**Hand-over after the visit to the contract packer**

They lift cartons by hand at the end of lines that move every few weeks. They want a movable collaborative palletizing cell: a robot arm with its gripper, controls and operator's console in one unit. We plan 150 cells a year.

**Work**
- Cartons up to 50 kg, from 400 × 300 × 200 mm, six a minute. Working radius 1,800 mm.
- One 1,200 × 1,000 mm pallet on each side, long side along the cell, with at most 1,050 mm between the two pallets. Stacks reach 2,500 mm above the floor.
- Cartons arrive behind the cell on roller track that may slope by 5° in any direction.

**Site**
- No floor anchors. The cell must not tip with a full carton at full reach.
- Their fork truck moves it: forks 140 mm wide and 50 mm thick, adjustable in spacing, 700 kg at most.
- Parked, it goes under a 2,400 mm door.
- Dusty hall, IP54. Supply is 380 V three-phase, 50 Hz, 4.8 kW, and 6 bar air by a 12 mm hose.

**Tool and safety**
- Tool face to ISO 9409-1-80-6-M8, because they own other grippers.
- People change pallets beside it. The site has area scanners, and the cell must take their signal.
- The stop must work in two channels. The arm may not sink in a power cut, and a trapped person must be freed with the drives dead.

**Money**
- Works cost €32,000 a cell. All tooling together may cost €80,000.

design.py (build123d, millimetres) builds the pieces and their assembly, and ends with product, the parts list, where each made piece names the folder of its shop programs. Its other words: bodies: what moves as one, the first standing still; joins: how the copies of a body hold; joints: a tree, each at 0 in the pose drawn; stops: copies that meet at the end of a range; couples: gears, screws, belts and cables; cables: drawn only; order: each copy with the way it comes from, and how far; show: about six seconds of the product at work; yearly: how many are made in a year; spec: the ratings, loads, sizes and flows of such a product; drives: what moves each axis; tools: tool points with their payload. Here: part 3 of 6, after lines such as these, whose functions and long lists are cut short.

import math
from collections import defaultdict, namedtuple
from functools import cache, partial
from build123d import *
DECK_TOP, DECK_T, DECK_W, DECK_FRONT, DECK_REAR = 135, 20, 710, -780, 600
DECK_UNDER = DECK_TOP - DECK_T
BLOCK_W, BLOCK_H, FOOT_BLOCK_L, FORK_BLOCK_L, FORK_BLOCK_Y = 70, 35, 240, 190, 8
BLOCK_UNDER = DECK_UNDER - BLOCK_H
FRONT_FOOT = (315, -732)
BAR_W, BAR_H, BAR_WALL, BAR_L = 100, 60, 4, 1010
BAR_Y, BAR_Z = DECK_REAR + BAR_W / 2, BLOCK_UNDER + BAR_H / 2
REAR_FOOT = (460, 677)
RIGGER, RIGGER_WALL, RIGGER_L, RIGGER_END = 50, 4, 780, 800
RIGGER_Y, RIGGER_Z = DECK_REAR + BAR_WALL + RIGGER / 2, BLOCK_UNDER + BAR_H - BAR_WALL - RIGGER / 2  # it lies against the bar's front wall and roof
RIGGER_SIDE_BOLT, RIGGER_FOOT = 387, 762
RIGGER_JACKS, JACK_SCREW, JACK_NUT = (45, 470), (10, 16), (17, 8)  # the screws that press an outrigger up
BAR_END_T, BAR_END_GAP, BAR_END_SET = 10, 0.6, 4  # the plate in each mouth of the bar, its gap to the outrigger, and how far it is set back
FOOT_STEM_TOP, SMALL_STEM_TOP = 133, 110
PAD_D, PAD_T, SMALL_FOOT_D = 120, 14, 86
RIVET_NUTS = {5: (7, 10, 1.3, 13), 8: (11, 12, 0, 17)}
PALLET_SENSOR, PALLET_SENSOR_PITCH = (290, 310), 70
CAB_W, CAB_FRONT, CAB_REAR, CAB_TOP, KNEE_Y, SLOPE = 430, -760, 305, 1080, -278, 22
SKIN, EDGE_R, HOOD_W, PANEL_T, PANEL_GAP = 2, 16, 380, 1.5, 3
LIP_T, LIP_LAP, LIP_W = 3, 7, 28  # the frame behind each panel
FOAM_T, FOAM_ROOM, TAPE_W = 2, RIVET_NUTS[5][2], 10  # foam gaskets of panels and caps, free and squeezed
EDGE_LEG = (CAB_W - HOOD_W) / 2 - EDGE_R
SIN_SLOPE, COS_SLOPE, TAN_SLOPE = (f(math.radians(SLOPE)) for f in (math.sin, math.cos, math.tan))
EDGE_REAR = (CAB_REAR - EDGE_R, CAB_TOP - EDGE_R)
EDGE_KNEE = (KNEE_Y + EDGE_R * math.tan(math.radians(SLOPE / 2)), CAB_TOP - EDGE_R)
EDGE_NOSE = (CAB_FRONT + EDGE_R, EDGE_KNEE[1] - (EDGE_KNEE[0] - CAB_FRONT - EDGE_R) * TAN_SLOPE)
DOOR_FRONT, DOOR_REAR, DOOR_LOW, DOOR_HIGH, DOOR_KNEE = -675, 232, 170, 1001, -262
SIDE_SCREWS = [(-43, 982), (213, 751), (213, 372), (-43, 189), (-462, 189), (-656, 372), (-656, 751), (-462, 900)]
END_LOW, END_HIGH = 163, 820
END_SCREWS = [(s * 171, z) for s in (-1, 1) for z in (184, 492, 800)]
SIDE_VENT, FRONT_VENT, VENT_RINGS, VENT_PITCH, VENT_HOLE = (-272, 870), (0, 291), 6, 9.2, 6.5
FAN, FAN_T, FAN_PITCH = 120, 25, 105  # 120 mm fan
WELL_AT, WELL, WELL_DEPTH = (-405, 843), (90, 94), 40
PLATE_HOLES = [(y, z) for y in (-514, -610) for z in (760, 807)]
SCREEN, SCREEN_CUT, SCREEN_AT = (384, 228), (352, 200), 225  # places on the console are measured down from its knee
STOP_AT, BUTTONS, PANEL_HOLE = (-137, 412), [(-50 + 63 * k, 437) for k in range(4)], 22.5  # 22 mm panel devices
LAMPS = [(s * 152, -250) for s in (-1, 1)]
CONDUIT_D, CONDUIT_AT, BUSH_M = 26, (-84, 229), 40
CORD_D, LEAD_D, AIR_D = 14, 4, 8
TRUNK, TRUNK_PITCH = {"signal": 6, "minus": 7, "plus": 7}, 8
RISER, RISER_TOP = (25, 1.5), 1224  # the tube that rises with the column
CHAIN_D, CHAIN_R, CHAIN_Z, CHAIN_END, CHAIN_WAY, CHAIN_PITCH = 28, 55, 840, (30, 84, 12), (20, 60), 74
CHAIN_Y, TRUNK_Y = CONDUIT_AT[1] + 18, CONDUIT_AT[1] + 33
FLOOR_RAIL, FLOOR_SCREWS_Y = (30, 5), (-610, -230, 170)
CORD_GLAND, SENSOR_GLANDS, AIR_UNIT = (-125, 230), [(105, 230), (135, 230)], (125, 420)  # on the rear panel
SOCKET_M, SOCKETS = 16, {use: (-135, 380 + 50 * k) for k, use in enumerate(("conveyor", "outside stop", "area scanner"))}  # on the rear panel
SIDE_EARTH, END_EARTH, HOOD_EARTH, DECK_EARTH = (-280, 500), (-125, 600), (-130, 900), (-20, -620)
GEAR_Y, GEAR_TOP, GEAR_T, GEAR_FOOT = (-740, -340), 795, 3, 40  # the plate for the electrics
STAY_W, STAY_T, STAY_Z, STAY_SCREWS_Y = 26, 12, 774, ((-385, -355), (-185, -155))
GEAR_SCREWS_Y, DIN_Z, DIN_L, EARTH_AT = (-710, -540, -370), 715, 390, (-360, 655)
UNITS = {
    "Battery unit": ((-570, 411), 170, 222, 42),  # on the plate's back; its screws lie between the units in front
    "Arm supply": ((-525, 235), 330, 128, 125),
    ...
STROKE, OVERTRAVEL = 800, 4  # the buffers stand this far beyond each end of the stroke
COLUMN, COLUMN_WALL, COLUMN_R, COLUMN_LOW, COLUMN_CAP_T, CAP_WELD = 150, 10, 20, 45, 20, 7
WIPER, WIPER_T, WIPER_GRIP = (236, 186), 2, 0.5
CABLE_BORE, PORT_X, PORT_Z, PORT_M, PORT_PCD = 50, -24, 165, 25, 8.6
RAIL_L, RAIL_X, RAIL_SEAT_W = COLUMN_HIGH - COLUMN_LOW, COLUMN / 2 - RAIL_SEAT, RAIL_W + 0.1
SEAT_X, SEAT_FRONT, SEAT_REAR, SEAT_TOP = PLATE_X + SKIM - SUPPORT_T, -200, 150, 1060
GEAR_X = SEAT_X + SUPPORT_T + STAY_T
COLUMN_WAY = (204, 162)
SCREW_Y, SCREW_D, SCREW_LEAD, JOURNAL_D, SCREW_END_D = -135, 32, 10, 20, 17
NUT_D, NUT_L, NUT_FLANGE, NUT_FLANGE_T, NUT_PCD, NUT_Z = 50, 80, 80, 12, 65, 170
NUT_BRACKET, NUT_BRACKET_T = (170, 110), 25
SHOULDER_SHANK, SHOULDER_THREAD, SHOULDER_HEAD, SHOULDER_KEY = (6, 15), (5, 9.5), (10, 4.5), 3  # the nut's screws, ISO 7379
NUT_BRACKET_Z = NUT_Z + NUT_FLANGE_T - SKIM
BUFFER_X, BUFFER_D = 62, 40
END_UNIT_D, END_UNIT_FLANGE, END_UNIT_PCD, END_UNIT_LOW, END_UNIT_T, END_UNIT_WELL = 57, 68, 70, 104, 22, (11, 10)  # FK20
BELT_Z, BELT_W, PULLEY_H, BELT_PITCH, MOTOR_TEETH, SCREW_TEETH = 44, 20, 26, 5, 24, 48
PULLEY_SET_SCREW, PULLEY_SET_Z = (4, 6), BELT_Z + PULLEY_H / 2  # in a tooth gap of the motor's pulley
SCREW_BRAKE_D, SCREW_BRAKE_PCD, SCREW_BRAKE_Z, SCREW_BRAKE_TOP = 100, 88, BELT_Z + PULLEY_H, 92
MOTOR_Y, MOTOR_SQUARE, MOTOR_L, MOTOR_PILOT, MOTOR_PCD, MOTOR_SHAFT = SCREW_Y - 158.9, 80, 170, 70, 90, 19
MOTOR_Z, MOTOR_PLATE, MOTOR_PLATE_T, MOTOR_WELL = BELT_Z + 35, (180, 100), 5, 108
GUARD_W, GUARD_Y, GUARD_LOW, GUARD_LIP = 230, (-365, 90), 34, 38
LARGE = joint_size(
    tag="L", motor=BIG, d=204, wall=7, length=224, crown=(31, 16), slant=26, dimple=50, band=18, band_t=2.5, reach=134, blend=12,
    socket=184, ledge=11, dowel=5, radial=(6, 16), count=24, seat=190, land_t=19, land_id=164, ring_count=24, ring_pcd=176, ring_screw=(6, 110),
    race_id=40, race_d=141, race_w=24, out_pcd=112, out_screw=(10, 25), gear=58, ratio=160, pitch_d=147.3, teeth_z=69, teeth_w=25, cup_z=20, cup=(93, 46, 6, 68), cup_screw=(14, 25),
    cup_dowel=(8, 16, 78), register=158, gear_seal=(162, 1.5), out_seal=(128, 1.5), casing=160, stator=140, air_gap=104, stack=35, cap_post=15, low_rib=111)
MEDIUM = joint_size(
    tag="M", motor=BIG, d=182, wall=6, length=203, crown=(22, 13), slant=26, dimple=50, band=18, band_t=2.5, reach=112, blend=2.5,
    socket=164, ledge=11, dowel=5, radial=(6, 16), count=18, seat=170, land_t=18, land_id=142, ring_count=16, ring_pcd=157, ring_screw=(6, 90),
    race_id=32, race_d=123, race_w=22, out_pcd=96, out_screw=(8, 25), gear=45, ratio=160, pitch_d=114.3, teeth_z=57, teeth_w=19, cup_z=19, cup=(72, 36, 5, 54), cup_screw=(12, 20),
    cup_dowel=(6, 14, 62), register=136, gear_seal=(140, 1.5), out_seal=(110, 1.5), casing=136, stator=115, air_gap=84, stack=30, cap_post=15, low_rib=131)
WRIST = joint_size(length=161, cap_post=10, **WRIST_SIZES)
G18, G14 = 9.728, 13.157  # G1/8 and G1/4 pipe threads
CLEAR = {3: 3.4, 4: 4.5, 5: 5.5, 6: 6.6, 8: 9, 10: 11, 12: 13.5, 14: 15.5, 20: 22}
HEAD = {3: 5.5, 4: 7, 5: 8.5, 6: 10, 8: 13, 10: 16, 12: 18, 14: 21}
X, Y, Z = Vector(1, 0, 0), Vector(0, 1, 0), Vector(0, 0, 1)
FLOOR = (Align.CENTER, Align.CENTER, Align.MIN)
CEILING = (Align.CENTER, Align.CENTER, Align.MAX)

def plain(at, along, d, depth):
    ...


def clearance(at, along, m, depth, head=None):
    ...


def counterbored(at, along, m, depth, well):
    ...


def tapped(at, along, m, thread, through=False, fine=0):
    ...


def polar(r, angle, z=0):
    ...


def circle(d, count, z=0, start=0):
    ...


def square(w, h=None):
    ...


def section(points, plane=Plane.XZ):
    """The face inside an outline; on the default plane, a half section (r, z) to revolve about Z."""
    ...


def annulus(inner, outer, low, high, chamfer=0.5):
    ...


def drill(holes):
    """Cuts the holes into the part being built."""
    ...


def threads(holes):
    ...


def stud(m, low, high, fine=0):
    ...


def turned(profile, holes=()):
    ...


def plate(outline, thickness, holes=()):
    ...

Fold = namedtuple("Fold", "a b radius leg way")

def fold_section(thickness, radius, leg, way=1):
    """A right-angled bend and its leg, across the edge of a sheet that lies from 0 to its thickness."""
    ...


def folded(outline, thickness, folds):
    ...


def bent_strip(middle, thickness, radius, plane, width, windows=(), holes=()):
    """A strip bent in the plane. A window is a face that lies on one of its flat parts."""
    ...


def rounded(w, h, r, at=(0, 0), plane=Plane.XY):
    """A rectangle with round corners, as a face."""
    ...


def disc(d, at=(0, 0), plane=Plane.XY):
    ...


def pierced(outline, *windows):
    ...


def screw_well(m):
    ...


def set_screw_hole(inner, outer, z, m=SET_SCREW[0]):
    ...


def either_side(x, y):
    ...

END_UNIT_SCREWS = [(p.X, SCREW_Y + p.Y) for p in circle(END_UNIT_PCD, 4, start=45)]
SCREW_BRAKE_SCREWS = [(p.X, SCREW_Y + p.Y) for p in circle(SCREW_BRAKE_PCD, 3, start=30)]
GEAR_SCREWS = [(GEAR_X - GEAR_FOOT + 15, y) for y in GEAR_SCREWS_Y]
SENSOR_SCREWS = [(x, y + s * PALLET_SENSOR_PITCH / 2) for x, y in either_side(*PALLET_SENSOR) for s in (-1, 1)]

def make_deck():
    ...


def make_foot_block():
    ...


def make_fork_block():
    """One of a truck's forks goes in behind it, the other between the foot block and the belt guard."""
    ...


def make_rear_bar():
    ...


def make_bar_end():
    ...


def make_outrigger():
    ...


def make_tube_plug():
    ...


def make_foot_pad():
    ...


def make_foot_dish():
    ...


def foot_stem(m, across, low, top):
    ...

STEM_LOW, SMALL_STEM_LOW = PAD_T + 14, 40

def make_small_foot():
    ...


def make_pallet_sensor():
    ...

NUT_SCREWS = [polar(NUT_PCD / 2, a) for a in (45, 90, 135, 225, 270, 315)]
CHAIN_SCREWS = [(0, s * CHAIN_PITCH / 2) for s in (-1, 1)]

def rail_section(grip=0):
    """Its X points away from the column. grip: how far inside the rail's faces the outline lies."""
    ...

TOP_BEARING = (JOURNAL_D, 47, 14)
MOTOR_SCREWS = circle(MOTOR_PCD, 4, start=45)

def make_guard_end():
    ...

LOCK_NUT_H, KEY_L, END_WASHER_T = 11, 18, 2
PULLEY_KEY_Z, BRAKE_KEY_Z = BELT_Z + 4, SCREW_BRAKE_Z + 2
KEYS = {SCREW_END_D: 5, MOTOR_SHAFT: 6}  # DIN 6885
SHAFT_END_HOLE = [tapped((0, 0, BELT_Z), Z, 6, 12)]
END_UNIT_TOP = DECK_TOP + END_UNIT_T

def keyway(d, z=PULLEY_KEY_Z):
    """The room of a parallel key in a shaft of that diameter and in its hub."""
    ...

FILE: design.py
def make_ball_screw():
    top, ways = SEAT_TOP + TOP_BEARING[2], [keyway(SCREW_END_D, z) for z in (PULLEY_KEY_Z, BRAKE_KEY_Z)]
    with BuildPart() as screw:
        revolve(section([(0, BELT_Z), (SCREW_END_D / 2, BELT_Z, 0.8), (SCREW_END_D / 2, SCREW_BRAKE_TOP), (JOURNAL_D / 2, SCREW_BRAKE_TOP), (JOURNAL_D / 2, END_UNIT_TOP + 1),
                         (SCREW_D / 2, END_UNIT_TOP + 1), (SCREW_D / 2, SEAT_TOP - 2.5), (13.5, SEAT_TOP), (JOURNAL_D / 2, SEAT_TOP), (JOURNAL_D / 2, top, 0.8), (0, top)]), Axis.Z)
        add(ways, mode=Mode.SUBTRACT)
        drill(SHAFT_END_HOLE)
    return screw.part


def screw_brake_disc(grow):
    low, high = SCREW_BRAKE_Z + 12, SCREW_BRAKE_Z + 16
    return [(15 + grow, SCREW_BRAKE_Z), (15 + grow, low - grow), (36 + grow, low - grow), (36 + grow, high + grow), (15 + grow, high + grow), (15 + grow, SCREW_BRAKE_TOP)]


def make_screw_brake():
    """It holds the ball screw itself, so that the column stays up without the belt."""
    r, low = SCREW_BRAKE_D / 2, SCREW_BRAKE_Z + 1
    inside = [(x, max(z, low)) for x, z in screw_brake_disc(0.2)]
    return turned([*inside, (r, SCREW_BRAKE_TOP, 0.5), (r, low, 0.5)], [counterbored((x, y - SCREW_Y, low), Z, 5, SCREW_BRAKE_TOP - low, screw_well(5)) for x, y in SCREW_BRAKE_SCREWS])


def make_screw_brake_hub():
    r, key = SCREW_END_D / 2, KEYS[SCREW_END_D]
    with BuildPart() as hub:
        revolve(section([(r, SCREW_BRAKE_Z, 0.5), *screw_brake_disc(0), (r, SCREW_BRAKE_TOP, 0.5)]), Axis.Z)
        with Locations((r - 0.5, 0, SCREW_BRAKE_Z)):
            Box(key, key, SCREW_BRAKE_TOP - SCREW_BRAKE_Z, align=FLOOR, mode=Mode.SUBTRACT)
    return hub.part


def make_ball_nut():
    r = SCREW_D / 2 + 0.05
    return turned([(r, 0), (NUT_FLANGE / 2, 0, 0.5), (NUT_FLANGE / 2, NUT_FLANGE_T), (NUT_D / 2, NUT_FLANGE_T), (NUT_D / 2, NUT_L, 1), (r, NUT_L)],
                  [clearance(p, Z, 8, NUT_FLANGE_T) for p in NUT_SCREWS])


def make_end_bearing_housing():
    with BuildPart() as unit:
        extrude(rounded(END_UNIT_FLANGE, END_UNIT_FLANGE, 8), END_UNIT_T)
        Cylinder(END_UNIT_D / 2, DECK_TOP - END_UNIT_LOW - 1, align=CEILING)
        revolve(section([(0, -40), (16.05, -40), (16.05, -20), (20.05, -20), (20.05, 5), (16.05, 5), (16.05, END_UNIT_T + 1), (0, END_UNIT_T + 1)]), Axis.Z, mode=Mode.SUBTRACT)
        drill([counterbored((x, y - SCREW_Y, END_UNIT_T), -Z, 6, END_UNIT_T, END_UNIT_WELL) for x, y in END_UNIT_SCREWS])
    return unit.part


def make_end_bearing_core():
    low, high = END_UNIT_LOW - DECK_TOP, END_UNIT_T + 1
    return turned([(JOURNAL_D / 2, low), (16, low), (16, -19.95), (20, -19.95), (20, 4.95), (16, 4.95), (16, high), (JOURNAL_D / 2, high, 0.5)])


MOTOR_HOLES = [tapped(p + Z * MOTOR_Z, Z, 6, 12) for p in MOTOR_SCREWS]


def motor_core(grow):
    r, low = MOTOR_SHAFT / 2 + grow, BELT_Z - grow
    return section([(0, low), (r, low), (r, MOTOR_Z + 20 - grow), (r + 12, MOTOR_Z + 20 - grow), (r + 12, MOTOR_Z + 90 + grow), (0, MOTOR_Z + 90 + grow)])


def make_lift_motor():
    with BuildPart() as motor:
        extrude(rounded(MOTOR_SQUARE, MOTOR_SQUARE, 6, plane=Plane.XY.offset(MOTOR_Z)), MOTOR_L - 30)
        with Locations((0, 0, MOTOR_Z - 3)):
            Cylinder(MOTOR_PILOT / 2, MOTOR_L + 3, align=FLOOR)
        revolve(motor_core(0.05), Axis.Z, mode=Mode.SUBTRACT)
        drill(MOTOR_HOLES)
    return motor.part


def make_lift_motor_shaft():
    way = keyway(MOTOR_SHAFT)
    with BuildPart() as shaft:
        revolve(motor_core(0), Axis.Z)
        add(way, mode=Mode.SUBTRACT)
        drill(SHAFT_END_HOLE)
    return shaft.part


def pulley_r(teeth):
    return round(teeth * BELT_PITCH / (2 * math.pi) - 0.57, 2)


MOTOR_PULLEY_HOLE = set_screw_hole(MOTOR_SHAFT, 2 * pulley_r(MOTOR_TEETH), PULLEY_SET_Z, PULLEY_SET_SCREW[0])


def pulley(teeth, bore, holes=()):
    r, low, high = pulley_r(teeth), BELT_Z, BELT_Z + PULLEY_H
    with BuildPart() as wheel:
        revolve(section([(bore / 2, low, 0.5), (r + 4, low), (r + 4, low + 2), (r, low + 2), (r, high - 2), (r + 4, high - 2), (r + 4, high), (bore / 2, high, 0.5)]), Axis.Z)
        with BuildSketch(Plane.XY.offset(low + 2)):
            with PolarLocations(r - 0.3, teeth):
                Circle(1.6)
        extrude(amount=PULLEY_H - 4, mode=Mode.SUBTRACT)
        with Locations((bore / 2 - 0.5, 0, low)):
            Box(KEYS[bore], KEYS[bore], PULLEY_H, align=FLOOR, mode=Mode.SUBTRACT)
        if holes:
            drill(holes)
    return wheel.part


def make_belt():
    with BuildPart() as belt:
        with BuildSketch(Plane.XY.offset(BELT_Z + (PULLEY_H - BELT_W) / 2)):
            for grow, mode in ((1.8, Mode.ADD), (0.02, Mode.SUBTRACT)):
                big, small = pulley_r(SCREW_TEETH) + grow, pulley_r(MOTOR_TEETH) + grow
                lean = -math.degrees(math.asin((big - small) / (SCREW_Y - MOTOR_Y)))
                a, b, c, d = (Y * y + polar(r, angle) for y, r, angle in ((SCREW_Y, big, lean), (SCREW_Y, big, 180 - lean), (MOTOR_Y, small, 180 - lean), (MOTOR_Y, small, lean)))
                with BuildLine():
                    ThreePointArc(a, (0, SCREW_Y + big), b)
                    Line(b, c)
                    ThreePointArc(c, (0, MOTOR_Y - small), d)
                    Line(d, a)
                make_face(mode=mode)
        extrude(amount=BELT_W)
    return belt.part


def parallel_key(size):
    with BuildPart() as key:
        Box(size, size, KEY_L, align=FLOOR)
    return key.part


# At full speed and force a pair of buffers gives 3.5 mm; at each end there is room for 4.
LOW_BUFFER, HIGH_BUFFER = NUT_BRACKET_Z - OVERTRAVEL - DECK_TOP, SEAT_TOP - NUT_BRACKET_Z - NUT_BRACKET_T - STROKE - OVERTRAVEL


def buffer(height):
    return turned([(0, -12), (4, -12), (4, 0), (BUFFER_D / 2, 0), (BUFFER_D / 2, height, 2), (0, height)])


# ================================================================ Cabinet
# Side frames and panels are drawn in the cell's (y, z), with their own Z along the cell's x.

def side_corners():
    return [(EDGE_NOSE[0], DECK_TOP), (EDGE_REAR[0], DECK_TOP), EDGE_REAR, EDGE_KNEE, EDGE_NOSE]


def door(grow, radius):
    """The opening in a side frame, grown all round."""
    front, high = DOOR_FRONT - grow, DOOR_HIGH + grow
    knee = DOOR_KNEE - grow * math.tan(math.radians(SLOPE / 2))
    with BuildSketch() as opening:
        Polygon((front, DOOR_LOW - grow), (DOOR_REAR + grow, DOOR_LOW - grow), (DOOR_REAR + grow, high), (knee, high), (front, high - (knee - front) * TAN_SLOPE), align=None)
        fillet(opening.vertices(), radius)
    return opening.face()


def side_frame_outline():
    return pierced(section(side_corners(), Plane.XY), door(0, 5))


def side_frame_folds(way):
    corners = side_corners()
    return [Fold(a, b, EDGE_R - SKIN, EDGE_LEG, way) for a, b in zip(corners[1:], corners[2:] + corners[:1])]


def make_left_frame():
    return folded(side_frame_outline(), SKIN, side_frame_folds(1))


def make_right_frame():
    with BuildPart() as frame:
        add(make_left_frame())
        mirror(about=Plane.XY.offset(SKIN / 2), mode=Mode.REPLACE)
    return frame.part


def corner(angle):
    """Welded in where two rounded edges meet, and ground flush."""
    with BuildPart() as filler:
        revolve(fold_section(SKIN, EDGE_R - SKIN, EDGE_LEG).moved(Plane.XZ.location).rotate(Axis.Z, -angle / 2), Axis.Z, angle)
    return filler.part


def make_rear_corner():
    return corner(90)


def make_knee_corner():
    return corner(SLOPE)


def make_nose_corner():
    return corner(90 - SLOPE)


ROOF = Plane.XY.offset(CAB_TOP)
CONSOLE = Plane((0, KNEE_Y, CAB_TOP), x_dir=X, z_dir=(0, -SIN_SLOPE, COS_SLOPE))
MID_R = EDGE_R - SKIN / 2
HOOD = dict(thickness=SKIN, radius=EDGE_R - SKIN, plane=Plane.YZ, width=HOOD_W, middle=[
    (EDGE_NOSE[0] - MID_R, END_HIGH), (EDGE_NOSE[0] - MID_R, EDGE_NOSE[1] + MID_R * math.tan(math.radians(45 - SLOPE / 2))),
    (EDGE_KNEE[0] - MID_R * math.tan(math.radians(SLOPE / 2)), EDGE_KNEE[1] + MID_R), (EDGE_REAR[0] + MID_R, EDGE_REAR[1] + MID_R), (EDGE_REAR[0] + MID_R, END_HIGH)])
CHAIN_AT = Vector(CONDUIT_AT[0] + 2 * CHAIN_R, CHAIN_Y, CHAIN_Z)
HOOD_STUDS = [HOOD_EARTH, *((CHAIN_AT.X + s * 14, CHAIN_Z + 42) for s in (-1, 1))]
SCREEN_SCREWS = square(SCREEN_CUT[0] - 50, (SCREEN[1] + SCREEN_CUT[1]) / 2)


def hood_windows():
    return [rounded(*COLUMN_WAY, 10, plane=ROOF), disc(BUSH_M + 0.5, CONDUIT_AT, ROOF), *(disc(PANEL_HOLE, p, ROOF) for p in LAMPS),
            rounded(*SCREEN_CUT, 3, (0, -SCREEN_AT), CONSOLE), *(disc(CLEAR[4], (x, y - SCREEN_AT), CONSOLE) for x, y in SCREEN_SCREWS),
            *(disc(PANEL_HOLE, (x, -down), CONSOLE) for x, down in [STOP_AT, *BUTTONS]),
            *(disc(4, p, Plane.XZ.offset(-CAB_REAR)) for p in HOOD_STUDS)]


def make_hood():
    return bent_strip(**HOOD, windows=hood_windows())


CHAIN_BRACKET = dict(thickness=GEAR_T, radius=GEAR_T, plane=Plane.YZ, width=50, middle=[
    (CAB_REAR - SKIN - GEAR_T / 2, CHAIN_Z + 56), (CAB_REAR - SKIN - GEAR_T / 2, CHAIN_Z + GEAR_T / 2), (CHAIN_Y - CHAIN_END[1] / 2 - 3, CHAIN_Z + GEAR_T / 2)])


def chain_bracket_windows():
    shelf, wall = Plane((0, CHAIN_AT.Y, CHAIN_Z)), Plane.XZ.offset(SKIN - CAB_REAR)
    return [rounded(*CHAIN_WAY, 3, plane=shelf), *(disc(CLEAR[4], p, shelf) for p in CHAIN_SCREWS), *(disc(CLEAR[4], (x - CHAIN_AT.X, z), wall) for x, z in HOOD_STUDS[1:])]


def make_chain_bracket():
    """It holds the fixed end of the energy chain on the hood's back."""
    return bent_strip(**CHAIN_BRACKET, windows=chain_bracket_windows())


def sill_outline():
    return section([(-HOOD_W / 2, DECK_TOP), (HOOD_W / 2, DECK_TOP), (HOOD_W / 2, END_LOW), (-HOOD_W / 2, END_LOW)], Plane.XY)


def make_sill():
    return plate(sill_outline(), SKIN)


def end_door(grow, radius):
    """The opening at the front or the rear, in the cell's (x, z), grown all round."""
    return rounded(HOOD_W + 2 * grow, END_HIGH - END_LOW + 2 * grow, radius, (0, (END_LOW + END_HIGH) / 2))


def lip_outline(opening, screws):
    return pierced(opening(LIP_LAP, 5), opening(-LIP_W, 8), *(disc(RIVET_NUTS[5][0], p) for p in screws))


def panel_gasket(opening):
    """It lies outside the panel's screws; the heads of their rivet nuts limit its squeeze."""
    return plate(pierced(opening(-PANEL_GAP, 5), opening(-PANEL_GAP - TAPE_W, 3)), FOAM_T)


def make_side_lip():
    return plate(lip_outline(door, SIDE_SCREWS), LIP_T)


def make_end_lip():
    return plate(lip_outline(end_door, END_SCREWS), LIP_T)


FLOOR_RAIL_Y = (CAB_FRONT + 40, CAB_REAR - 40)


def floor_rail_outline():
    return pierced(rounded(FLOOR_RAIL[0], FLOOR_RAIL_Y[1] - FLOOR_RAIL_Y[0], 3, (0, sum(FLOOR_RAIL_Y) / 2)), *(disc(10, (0, y)) for y in FLOOR_SCREWS_Y))


def make_floor_rail():
    return plate(floor_rail_outline(), FLOOR_RAIL[1])


def fan_studs(at):
    return [(at[0] + u, at[1] + v) for u, v in square(FAN_PITCH)]


def vent(at):
    """A round field of holes, and the four holes for the flush studs that carry what lies behind it."""
    points = [Vector(), *(p for ring in range(1, VENT_RINGS + 1) for p in circle(2 * ring * VENT_PITCH, 6 * ring))]
    return [*(disc(VENT_HOLE, p + Vector(at)) for p in points), *(disc(4, p) for p in fan_studs(at))]


def panel(opening, screws, *windows):
    return Face(opening(-PANEL_GAP, 3).outer_wire(), [w.outer_wire() for w in (*(disc(CLEAR[5] + 0.5, p) for p in screws), *windows)])


def left_panel_outline():
    return panel(door, SIDE_SCREWS, *vent(SIDE_VENT), rounded(*WELL, 2, WELL_AT), *(disc(4, p) for p in PLATE_HOLES))

def right_panel_outline():
    return panel(door, SIDE_SCREWS, *vent(SIDE_VENT), disc(4, SIDE_EARTH))


def front_panel_outline():
    return panel(end_door, END_SCREWS, *vent(FRONT_VENT), disc(4, END_EARTH))


AIR_SCREWS = either_side(22, 0)
GLANDS = [(25, CORD_D, CORD_GLAND), *((12, LEAD_D, p) for p in SENSOR_GLANDS)]


def rear_panel_outline():
    return panel(end_door, END_SCREWS, *(disc(m + 0.5, p) for m, _, p in GLANDS), disc(4, END_EARTH), *(disc(SOCKET_M + 0.5, p) for p in SOCKETS.values()),
                 disc(16, AIR_UNIT), *(disc(CLEAR[5], (AIR_UNIT[0] + x, AIR_UNIT[1])) for x, _ in AIR_SCREWS))


def make_left_panel():
    return plate(left_panel_outline(), PANEL_T)


def make_right_panel():
    return plate(right_panel_outline(), PANEL_T)


def make_front_panel():
    return plate(front_panel_outline(), PANEL_T)


def make_rear_panel():
    return plate(rear_panel_outline(), PANEL_T)


WELL_CORNERS = [(s * (WELL[0] / 2 - PANEL_T), t * (WELL[1] / 2 - PANEL_T)) for s, t in ((-1, -1), (1, -1), (1, 1), (-1, 1))]


def well_outline():
    return pierced(section(WELL_CORNERS, Plane.XY), disc(PANEL_HOLE))


def well_folds():
    return [Fold(a, b, PANEL_T, WELL_DEPTH - 2 * PANEL_T, 1) for a, b in zip(WELL_CORNERS, WELL_CORNERS[1:] + WELL_CORNERS[:1])]


def make_switch_well():
    return folded(well_outline(), PANEL_T, well_folds())


def wiper_outline():
    """It closes the roof's opening: its edge is cut inside the outline of column and rails, grooves included, and lies on them as a lip."""
    rail = rail_section(WIPER_GRIP).moved(Location((RAIL_X, 0, 0)))
    with BuildSketch() as wiper:
        RectangleRounded(*WIPER, 30)
        RectangleRounded(COLUMN - 2 * WIPER_GRIP, COLUMN - 2 * WIPER_GRIP, COLUMN_R - WIPER_GRIP, mode=Mode.SUBTRACT)
        add([rail, rail.rotate(Axis.Z, 180)], mode=Mode.SUBTRACT)
    return wiper.face()


def make_column_wiper():
    return plate(wiper_outline(), WIPER_T)


GEAR_MID = sum(GEAR_Y) / 2
GEAR = dict(thickness=GEAR_T, radius=GEAR_T, plane=Plane.XZ, width=GEAR_Y[1] - GEAR_Y[0], middle=[
    (GEAR_X - GEAR_FOOT, DECK_TOP + GEAR_T / 2), (GEAR_X + GEAR_T / 2, DECK_TOP + GEAR_T / 2), (GEAR_X + GEAR_T / 2, GEAR_TOP), (GEAR_X + 35, GEAR_TOP)])
DIN_SCREWS_Y = [GEAR_MID + s * (DIN_L / 2 - 10) for s in (-1, 1)]


def unit_screws(name):
    _, w, h, _ = UNITS[name]
    return square(w - 24, h - 24)


def gear_windows():
    face = Plane.YZ.offset(GEAR_X)
    return [*(disc(CLEAR[8], (x, y - GEAR_MID), Plane.XY.offset(DECK_TOP)) for x, y in GEAR_SCREWS),
            *(disc(CLEAR[5], (y - GEAR_MID + u, z + v), face) for name, ((y, z), *_) in UNITS.items() for u, v in unit_screws(name)),
            *(disc(CLEAR[m], (y - GEAR_MID, z), face) for m, y, z in [*((5, y, DIN_Z) for y in DIN_SCREWS_Y), (6, *EARTH_AT), *((8, y, STAY_Z) for y in STAY_SCREWS_Y[0])])]


def make_gear_plate():
    return bent_strip(**GEAR, windows=gear_windows())


def stay_outline():
    """It ties the top of the gear plate to the lift's seat; in the cell's (y, z)."""
    (first, _), (_, last) = STAY_SCREWS_Y
    return rounded(last - first + STAY_W, STAY_W, 4, ((first + last) / 2, STAY_Z))


def stay_holes():
    on_plate, on_seat = STAY_SCREWS_Y
    return [*(tapped((y, STAY_Z, STAY_T), -Z, 8, STAY_T, True) for y in on_plate), *(plain((y, STAY_Z, STAY_T), -Z, 10, STAY_T) for y in on_seat)]


def make_gear_stay():
    return plate(stay_outline(), STAY_T, stay_holes())


# ---------------------------------------------------------------- Bought electrics and air

def unit_holes(name):
    return [tapped((u, v, 0), Z, 5, 8) for u, v in unit_screws(name)]


def electric_unit(name):
    """A case with cooling slots and a strip of terminals."""
    _, w, h, depth = UNITS[name]
    with BuildPart() as case:
        extrude(rounded(w, h, 3), depth - 10)
        with Locations((0, h / 2 - 16, depth - 10)):
            Box(w - 16, 16, 10, align=FLOOR)
        with Locations((0, -12, depth - 10)):
            with GridLocations(0, 12, 1, 5):
                Box(w - 24, 4, 6, mode=Mode.SUBTRACT)
        drill(unit_holes(name))
    return case.part


def make_din_rail():  # top-hat rail 35 x 7.5, EN 60715
    half = [(13.5, 0), (13.5, 6.5), (17.5, 6.5), (17.5, 7.5), (12.5, 7.5), (12.5, 1)]
    with BuildPart() as rail:
        extrude(section(half + [(-u, v) for u, v in half[::-1]], Plane.YZ), DIN_L / 2, both=True)
        drill([clearance((y - GEAR_MID, 0, 1), -Z, 5, 1) for y in DIN_SCREWS_Y])
    return rail.part


DIN_DEVICES = {"Mains terminals": (40, 50), "Fuse": (27, 76), "Breaker": (54, 72), "Contactor": (45, 85), "Safety relay": (45, 110), "Terminal block": (60, 45),
               "Base terminals": (30, 50), "Release supply": (30, 90)}


def din_device(name):
    width, depth = DIN_DEVICES[name]
    half = [(17.5, 7.5), (17.5, 6.5), (16, 6.5), (16, 3), (42, 3), (42, depth - 20), (22, depth - 20), (22, depth)]
    with BuildPart() as device:
        extrude(section(half + [(-u, v) for u, v in half[::-1]], Plane.YZ), width / 2, both=True)
    return device.part


def fan(thickness, blades):
    with BuildPart() as frame:
        extrude(rounded(FAN, FAN, 5), thickness)
        Cylinder(FAN / 2 - 3, thickness - 2 * (not blades), align=FLOOR, mode=Mode.SUBTRACT)
        if blades:
            with Locations((0, 0, 3)):
                Cylinder(21, thickness - 3, align=FLOOR)
            with Locations((0, 0, thickness - 3)):
                Box(FAN, 5, 3, align=FLOOR)
                Box(5, FAN, 3, align=FLOOR)
            with Locations((0, 0, thickness / 2)):
                with PolarLocations(37, 7):
                    Box(36, 22, 1.5, rotation=(35, 0, 0))
        drill([clearance((u, v, 0), Z, 4, thickness) for u, v in square(FAN_PITCH)])
    return frame.part


SCREEN_T = 8
SCREEN_HOLES = [tapped((x, y, 0), Z, 4, 5) for x, y in SCREEN_SCREWS]


def screen_glass_outline(room=0):
    return rounded(SCREEN[0] - 38 + 2 * room, SCREEN[1] - 34 + 2 * room, 1 + room, plane=Plane.XY.offset(SCREEN_T))


def make_screen():
    with BuildPart() as case:
        extrude(rounded(*SCREEN, 5), SCREEN_T)
        extrude(rounded(SCREEN_CUT[0] - 2, SCREEN_CUT[1] - 2, 4), -40)
        extrude(screen_glass_outline(1.5), -2, mode=Mode.SUBTRACT)
        drill(SCREEN_HOLES)
    return case.part


def make_screen_glass():
    with BuildPart() as glass:
        extrude(screen_glass_outline(), -2)
    return glass.part


BARREL_L, LAMP_H, STOP_H = 18, 20, 22


def panel_device(*head, m=22):
    """A head in front of the panel, and a threaded barrel through it."""
    return turned([(0, -BARREL_L), (m / 2, -BARREL_L, 0.8), (m / 2, 0), *head, (0, head[-1][1])])


GLAND_THREAD = 9


def gland(m, cable_d):
    """Drawn closed on its cable."""
    r, bore, high = m / 2, cable_d / 2 + 0.1, m / 2 + 10
    return turned([(bore, -GLAND_THREAD), (r, -GLAND_THREAD, 0.8), (r, 0), (r + 3, 0), (r + 3, high), (r - 1, high + 5), (bore, high + 5)])


PORT_WAYS = dict(zip(TRUNK, circle(PORT_PCD, len(TRUNK), start=210)))


def make_trunk_gland():
    """Its insert has a hole for each of the trunk's cables."""
    r, high = PORT_M / 2, PORT_M / 2 + 15
    outline = [(0, -GLAND_THREAD), (r, -GLAND_THREAD, 0.8), (r, 0), (r + 3, 0), (r + 3, high - 5), (r - 1, high), (0, high)]
    return turned(outline, [plain(PORT_WAYS[lane] + Z * high, -Z, d + 0.2, high + GLAND_THREAD) for lane, d in TRUNK.items()])


SOCKET_H = 13
SOCKET_HOLE = [tapped((0, 0, SOCKET_H), -Z, 12, 8, fine=1)]  # M12 x 1, IEC 61076-2-101


def make_signal_socket():
    with BuildPart() as socket:
        add(panel_device((10, 0), (10, 4), (8, 4), (8, SOCKET_H), m=SOCKET_M))
        drill(SOCKET_HOLE)
    return socket.part


def make_socket_cap():
    return turned([(0, -6), (6, -6, 0.5), (6, 0), (8, 0), (8, 7, 1), (0, 7)])


def make_switch_knob():
    with BuildPart() as knob:
        Cylinder(20, 6, align=FLOOR)
        extrude(rounded(12, 46, 5), 24)
    return knob.part


def make_switch_plate():
    with BuildPart() as front:
        add(panel_device((12, 0), (12, 1)))
        extrude(rounded(56, 56, 4), 5)
    return front.part


BLOCK_HOLE = [tapped((0, 0, 0), -Z, 22, BARREL_L, fine=1.5)]


def contact_block(w, h, depth):
    with BuildPart() as contacts:
        extrude(rounded(w, h, 3), -depth)
        drill(BLOCK_HOLE)
    return contacts.part


def make_conduit_bush():
    """The riser slides through it as the lift rises."""
    r, outer = RISER[0] / 2 + 0.5, BUSH_M / 2
    return turned([(r, -12, 3), (outer, -12, 0.8), (outer, 0), (outer + 4, 0), (outer + 4, 4, 1), (r + 4, 4), (r + 4, 0), (r, 0)])


def make_riser_wiper():
    r, lip = RISER[0] / 2 + 0.5, RISER[0] / 2 - 0.3
    return turned([(r + 1, 0), (r + 4, 0), (r + 4, 4), (lip, 4), (lip, 3)])


Y_STEM, Y_BODY, Y_PITCH = 12, 30, 15


def make_y_piece():
    """Its coated stem screws into the regulator's outlet."""
    with BuildPart() as branch:
        with BuildSketch():
            SlotCenterToCenter(Y_PITCH, 14, rotation=90)
        extrude(amount=-Y_BODY)
        Cylinder(G14 / 2, Y_STEM, align=FLOOR)
        with Locations((0, 0, -6)):
            Cylinder(4.5, Y_STEM + 6, align=FLOOR, mode=Mode.SUBTRACT)
            Box(AIR_D, Y_PITCH + AIR_D, 6, mode=Mode.SUBTRACT)
            with Locations((0, -Y_PITCH / 2), (0, Y_PITCH / 2)):
                Cylinder(AIR_D / 2, Y_BODY, align=CEILING, mode=Mode.SUBTRACT)
    return branch.part


AIR_HOLES = [tapped((x, 0, 0), Z, 5, 10) for x, _ in AIR_SCREWS] + [tapped((0, 0, 0), Z, G14, 12)]


def make_air_unit():
    """Filter and regulator with gauge; the supply plugs into its side, and the outlet goes through the panel."""
    with BuildPart() as unit:
        Box(64, 50, 56, align=FLOOR)
        with Locations(Location((0, 0, 28), (90, 0, 0))):
            Cylinder(22, 115, align=FLOOR)
            Cylinder(17, 70, align=CEILING)
        Cylinder(20, 72, align=FLOOR)
        with Locations(Location((0, 0, 28), (0, 90, 0))):
            Cylinder(10, 52, align=FLOOR)
            Cylinder(6, 52, align=FLOOR, mode=Mode.SUBTRACT)
        Cylinder(5, 28, align=FLOOR, mode=Mode.SUBTRACT)
        drill(AIR_HOLES)
    return unit.part


# ================================================================ Standard fasteners

SOCKET_KEY = {3: 2.5, 4: 3, 5: 4, 6: 5, 8: 6, 10: 8, 12: 10, 14: 12}
NUTS = {4: (7, 3.2), 5: (8, 4.7), 6: (10, 5.2), 12: (18, 10.8), 20: (30, 18)}
FASTENER_KINDS = {"Cap screw": "ISO4762", "Sunk screw": "ISO10642", "Button screw": "ISO7380", "Hex bolt": "ISO4017"}


def fastener(kind, m, length):
    shank = [(0, -length), (m / 2, -length, min(0.12 * m, 0.6))]
    head, top = {
        "Cap screw": ([(m / 2, 0), (HEAD[m] / 2, 0), (HEAD[m] / 2, m, 0.1 * m)], m),
        "Sunk screw": ([(m / 2, -0.62 * m), (1.12 * m, 0)], 0),
        "Button screw": ([(m / 2, 0), (0.92 * m, 0), (0.92 * m, 0.1 * m), (0.75 * m, 0.36 * m), (0.4 * m, 0.55 * m)], 0.55 * m),
        "Hex bolt": ([(m / 2, 0)], 0)}[kind]
    with BuildPart() as screw:
        revolve(section([*shank, *head, (0, top)]), Axis.Z)
        with BuildSketch(Plane.XY.offset(top)):
            RegularPolygon((1.5 * m if kind == "Hex bolt" else SOCKET_KEY[m] * (1 if kind == "Cap screw" else 0.75)) / 2, 6, major_radius=False)
        if kind == "Hex bolt":
            extrude(amount=0.625 * m)
        else:
            extrude(amount=-0.45 * m, mode=Mode.SUBTRACT)
    return screw.part


def nut(m, across, height):
    with BuildPart() as piece:
        with BuildSketch():
            RegularPolygon(across / 2, 6, major_radius=False)
            Circle(m / 2, mode=Mode.SUBTRACT)
        extrude(amount=height)
    return piece.part


def rivet_nut(m, sheet):
    """As set: its head is on the sheet's face, or sunk in it, and its shank is upset behind the sheet."""
    hole, head, high, length = RIVET_NUTS[m]
    r = hole / 2
    top = [(r, 0), (head / 2, 0), (head / 2, high)] if high else [(r, r - head / 2), (head / 2, 0)]
    return turned([(m / 2, -length), (r, -length, 0.4), (r, -sheet - 1.5), (r + 1.2, -sheet - 1.5), (r + 1.2, -sheet), (r, -sheet), *top, (m / 2, high)])


def set_screw(m, length):
    with BuildPart() as screw:
        revolve(section([(0, -length), (m / 2, -length, 0.12 * m), (m / 2, 0), (0, 0)]), Axis.Z)
        with BuildSketch():
            RegularPolygon(m / 4, 6, major_radius=False)
        extrude(amount=-length / 2, mode=Mode.SUBTRACT)
    return screw.part


def make_shoulder_screw():
    (d, length), (m, thread), (head, high) = SHOULDER_SHANK, SHOULDER_THREAD, SHOULDER_HEAD
    with BuildPart() as screw:
        revolve(section([(0, -length - thread), (m / 2, -length - thread, 0.6), (m / 2, -length), (d / 2, -length), (d / 2, 0), (head / 2, 0), (head / 2, high, 0.5), (0, high)]), Axis.Z)
        with BuildSketch(Plane.XY.offset(high)):
            RegularPolygon(SHOULDER_KEY / 2, 6, major_radius=False)
        extrude(amount=-high / 2, mode=Mode.SUBTRACT)
    return screw.part


def flush_stud(length):
    return turned([(0, 0), (2, 0), (2, length, 0.48), (0, length)])


def o_ring(bore, cord):
    with BuildPart() as ring:
        Torus((bore + cord) / 2, cord / 2)
    return ring.part


def pin(d, length):
    return turned([(0, 0), (d / 2, 0, 0.1 * d), (d / 2, length, 0.1 * d), (0, length)])


# ================================================================ Where each copy sits, what carries it, and in which order it goes in
# The screws of lift, arm and gripper go in with medium threadlocker, which is not listed as a join
# It also seals the through threads of the output bearings against the gears' grease.

PIECES, SHAPES, PLACES, BODIES, JOINS, ORDER = {}, {}, defaultdict(list), defaultdict(list, frame=[]), [], []
JOINTS, COUPLES, DRIVES = [], [], []
STEEL, SHEET, ALLOY, CASTING = "mild steel S235", "steel DC01", "aluminium 6061-T6", "aluminium A356"
GALVANISED, C45, CHROME_STEEL, HARD_ALLOY, EXTRUSION, RUBBER = "galvanised steel DX51D", "steel C45", "alloy steel 42CrMo4", "aluminium 7075-T6", "aluminium 6063-T6", "rubber EPDM"
FOAM = "foam"  # closed-cell EPDM
OIL_RUBBER, CAP_PLASTIC, ACETAL = "rubber NBR", "ABS V0", "acetal (POM)"
STAINLESS = "stainless steel 304"
CORNER_STEEL = STAINLESS  # it fills a thin wall, and doesn't harden beside the weld
# Cap screws of the sizes that carry a gear's torque are of class 12.9, wherever they sit; the other screws are 8.8, or 10.9 with button and sunk heads.
GEAR_SCREW_SIZES = {size for j in (LARGE, MEDIUM, WRIST) for size in (j.cup_screw, j.out_screw, j.ring_screw)}
WHITE, BLACK, GREY = "#f4f5f7 paint", "#141414 paint", "#6e716e paint"


def made(name, shape, material, finish, folder=None, **facts):
    PIECES[name] = {"folder": folder or name.lower().replace(" ", "_"), "material": material, "finish": finish, **facts}
    SHAPES[name] = shape
    return name


def bought(name, shape, sold_as, finish="steel", **facts):
    PIECES[name] = {"bought": sold_as, "finish": finish, **facts}
    SHAPES[name] = shape
    return name


def put(name, place, body="frame"):
    PLACES[name].append(place.location if isinstance(place, Plane) else place)
    BODIES[body].append(copy := f"{name}-{len(PLACES[name])}")
    return copy


def copies(name):
    shape = SHAPES[name]()
    return [place * shape for place in PLACES[name]]


def step(order, what, way=None, travel=60):
    what = [what] if isinstance(what, str) else list(what)
    order.append({"put": what} if way is None else {"put": what, "from": way, "travel": travel})


def group(order, name, steps, way, travel):
    order.append({"group": name, "steps": steps})
    step(order, "@" + name, way, travel)


def join(kind, one, *others):
    JOINS.extend([one, other, kind] for other in others)


def within(frame, origin=(0, 0, 0), turn=0, flip=False):
    """A frame inside another: shifted, turned about its Z, and with Z reversed if flip."""
    x_dir = frame.from_local_coords(polar(1, turn)) - frame.origin
    return Plane(frame.from_local_coords(origin), x_dir=x_dir, z_dir=-frame.z_dir if flip else frame.z_dir)


def nested(frame, plane):
    return Plane(frame.location * plane.location)


def screws(order, kind, m, length, frame, points, body="frame", up=Z, path=None):
    """Screws whose heads lie at the points of the frame and face up; path leads out where there is no straight way."""
    strong = kind == "Cap screw" and (m, length) in GEAR_SCREW_SIZES
    name = bought(f"{kind} M{m}x{length}", lambda: fastener(kind, m, length), f"{FASTENER_KINDS[kind]} M{m}x{length}" + " 12.9" * strong, "blackened steel" if strong else "zinc steel")
    way = frame.from_local_coords(up) - frame.origin
    placed = [put(name, Plane(frame.from_local_coords(p), z_dir=way), body) for p in points]
    order.append({"put": placed, "path": path} if path else {"put": placed, "from": way, "travel": length + 5})
    return placed


def dowel(d, length):
    return bought(f"Dowel {d}x{length}", lambda: pin(d, length), f"ISO2338 {d}x{length}")


def set_screw_piece(m, length):
    return bought(f"Set screw M{m}x{length}", partial(set_screw, m, length), f"ISO4026 M{m}x{length}", "blackened steel")


def o_ring_piece(bore, cord):
    return bought(f"O-ring {bore}", partial(o_ring, bore, cord), f"ORING {bore}x{cord}", "black rubber", material=OIL_RUBBER)


def hex_nut(m):
    return bought(f"Nut M{m}", lambda: nut(m, *NUTS[m]), f"ISO4032 M{m}", "zinc steel")


def set_rivet_nuts(order, m, sheet, thickness, faces):
    """Each face lies on the sheet and looks out of it."""
    hole, _, high, length = RIVET_NUTS[m]
    name = bought(f"Rivet nut M{m}", lambda: rivet_nut(m, thickness), f"blind rivet nut M{m}, {hole} x {length}", "zinc steel", material=STEEL, set=True,
                  threads=threads([tapped((0, 0, high), -Z, m, length + high, True)]))
    step(order, placed := [put(name, face) for face in faces], faces[0].z_dir, length + 5)
    join("stake", sheet, *placed)


def press_studs(order, sheet, length, faces):
    """Their heads are flush and painted over. Each face lies on the sheet's outside and looks out of it."""
    name = bought(f"Stud M4x{length}", lambda: flush_stud(length), f"STUD M4x{length}", GREY)
    step(order, placed := [put(name, within(face, flip=True)) for face in faces], faces[0].z_dir, length + 10)
    join("press", sheet, *placed)


def earth_lug(m):
    return bought(f"Earth lug M{m}", lambda: turned(annulus(m + 0.4, 2 * m + 1, 0, LUG_T, 0.2)), f"ring terminal M{m} for the earth wire", "brass", material="copper")


def earth_stud(order, name, face, thickness):
    """A lug and a nut on a stud; the paint is masked under the lug."""
    EARTHS[name] = inside = within(face, (0, 0, -thickness), flip=True)
    step(order, put(earth_lug(4), inside), inside.z_dir, 15)
    step(order, put(hex_nut(4), inside.offset(LUG_T)), inside.z_dir, 15)


EARTHS, LUG_T = {}, 1


def level(points, z):
    return [(p[0], p[1], z) for p in map(tuple, points)]


CELL = Plane.XY


def at(x=0, y=0, z=0, turn=0, flip=False):
    return within(CELL, (x, y, z), turn, flip)


# ---------------------------------------------------------------- Base
def lay_out_base():
    deck = put(made("Deck", make_deck, STEEL, BLACK), at(z=DECK_UNDER))
    step(ORDER, deck)
    blocks = [put(made("Foot block", make_foot_block, STEEL, BLACK), at(x, DECK_FRONT, BLOCK_UNDER)) for x, _ in either_side(*FRONT_FOOT)]
    blocks += [put(made("Fork block", make_fork_block, STEEL, BLACK), at(x, FORK_BLOCK_Y - FORK_BLOCK_L / 2, BLOCK_UNDER)) for x, _ in either_side(*FRONT_FOOT)]
    step(ORDER, blocks, -Z)
    bar = put(made("Rear bar", make_rear_bar, STEEL, BLACK), Plane((-BAR_L / 2, BAR_Y, BAR_Z), x_dir=Y, z_dir=X))
    step(ORDER, bar, Y)
    step(ORDER, end := put(made("Guard end", make_guard_end, SHEET, BLACK), Plane.XZ.offset(-GUARD_Y[1] - 0.5 - SKIN)), -Z)
    join("weld", deck, bar, end, *blocks)  # MIG fillets

    def weld_nut(m, across, height):
        return bought(f"Weld nut M{m}", lambda: nut(m, across, height), f"uncoated hexagon nut M{m} for welding, {across} x {height}", BLACK, material=STEEL, threads=threads([tapped((0, 0, 0), Z, m, height, True)]))

    nut_h, small_nut_h = NUTS[20][1], 10
    nuts = [put(weld_nut(20, *NUTS[20]), at(x, y, BLOCK_UNDER - nut_h)) for x, y in either_side(*REAR_FOOT)]
    jacks = [p for x in RIGGER_JACKS for p in either_side(x, RIGGER_Y)]
    nuts += [put(weld_nut(JACK_SCREW[0], *JACK_NUT), at(x, y, BLOCK_UNDER - JACK_NUT[1])) for x, y in jacks]
    step(ORDER, nuts, -Z)
    join("weld", bar, *nuts)
    for s in (-1, 1):
        mouth = Plane.YZ.offset(s * (BAR_L / 2 - BAR_END_SET - BAR_END_T / 2) - BAR_END_T / 2)
        step(ORDER, end := put(made("Bar end", make_bar_end, STEEL, BLACK), mouth), s * X, 30)
        join("weld", bar, end)

    sold_as = "levelling foot M20 with a 120 mm polyurethane pad"
    bought("Foot pad", make_foot_pad, sold_as, "#d9a23a rubber", material="TPU", grams=190)
    bought("Foot dish", make_foot_dish, sold_as, "blackened steel", grams=660)
    bought("Foot stem", lambda: foot_stem(20, 28, STEM_LOW, FOOT_STEM_TOP), sold_as, "zinc steel", grams=300, threads=stud(20, 19, FOOT_STEM_TOP - STEM_LOW))
    for (x, y), under in [*((p, BLOCK_UNDER) for p in either_side(*FRONT_FOOT)), *((p, BLOCK_UNDER - nut_h) for p in either_side(*REAR_FOOT))]:
        foot = []
        step(foot, [put(name, at(x, y, z)) for name, z in (("Foot pad", 0), ("Foot dish", PAD_T), ("Foot stem", STEM_LOW))])
        step(foot, put(hex_nut(20), at(x, y, under - NUTS[20][1])), Z, 90)
        group(ORDER, f"foot {len(PLACES['Foot pad'])}", foot, -Z, 80)

    sold_as = "levelling foot M12 with an 86 mm base"
    bought("Small foot", make_small_foot, sold_as, "black plastic", material="PA6", grams=170)
    bought("Small stem", lambda: foot_stem(12, 17, SMALL_STEM_LOW, SMALL_STEM_TOP), sold_as, "zinc steel", grams=80, threads=stud(12, 19, SMALL_STEM_TOP - SMALL_STEM_LOW))
    # An outrigger is a lever: its neck bears on the bar's roof at the mouth with 1.6 times the foot's load, and its tail on the inner jack screw with 0.6.
    # The two jack screws take all play out, and are set with threadlocker; the screw in the side only keeps the outrigger in.
    under = RIGGER_Z - RIGGER / 2
    for s in (-1, 1):
        rigger, x = [], s * RIGGER_FOOT
        along = Plane((s * (RIGGER_END - RIGGER_L), RIGGER_Y, RIGGER_Z), x_dir=s * Y, z_dir=s * X)
        step(rigger, tube := put(made("Outrigger", make_outrigger, STEEL, BLACK), along))
        step(rigger, boss := put(weld_nut(12, 19, small_nut_h), at(x, RIGGER_Y, under - small_nut_h)), -Z)
        step(rigger, plug := put(bought("Tube plug", make_tube_plug, "ribbed plug for 50 x 50 x 4 tube", "black plastic", material="LDPE", grams=14), along.offset(RIGGER_L)), s * X)
        join("weld", tube, boss)
        join("press", tube, plug)
        set_rivet_nuts(rigger, 8, tube, RIGGER_WALL, [Plane((s * RIGGER_SIDE_BOLT, RIGGER_Y - RIGGER / 2, RIGGER_Z), z_dir=-Y)])
        group(ORDER, f"outrigger {s}", rigger, s * X, BAR_L / 2)
        step(ORDER, [put(set_screw_piece(*JACK_SCREW), at(s * jack, RIGGER_Y, under - JACK_SCREW[1], flip=True)) for jack in RIGGER_JACKS], -Z, 25)
        screws(ORDER, "Button screw", 8, 20, CELL, [(s * RIGGER_SIDE_BOLT, DECK_REAR, RIGGER_Z)], up=-Y)
        foot = []
        step(foot, [put("Small foot", at(x, RIGGER_Y)), put("Small stem", at(x, RIGGER_Y, SMALL_STEM_LOW))])
        step(foot, put(hex_nut(12), at(x, RIGGER_Y, under - small_nut_h - NUTS[12][1])), Z)
        group(ORDER, f"small foot {s}", foot, -Z, 50)

    bought("Pallet sensor", make_pallet_sensor, "flat photoelectric pallet sensor 24 V", "black plastic", material="PBT-GF30", grams=70)
    step(ORDER, [put("Pallet sensor", at(x, y, DECK_TOP)) for x, y in either_side(*PALLET_SENSOR)], Z)
    screws(ORDER, "Cap screw", 5, 16, CELL, level(SENSOR_SCREWS, DECK_TOP + 6.5))


# ---------------------------------------------------------------- Lift
def cable_gland(m, d):
    return bought(f"Gland M{m}", lambda: gland(m, d), f"cable gland M{m} x 1.5 with sealing washer, IP68", "black plastic", material="PA6", threads=stud(m, -GLAND_THREAD, 0, 1.5))
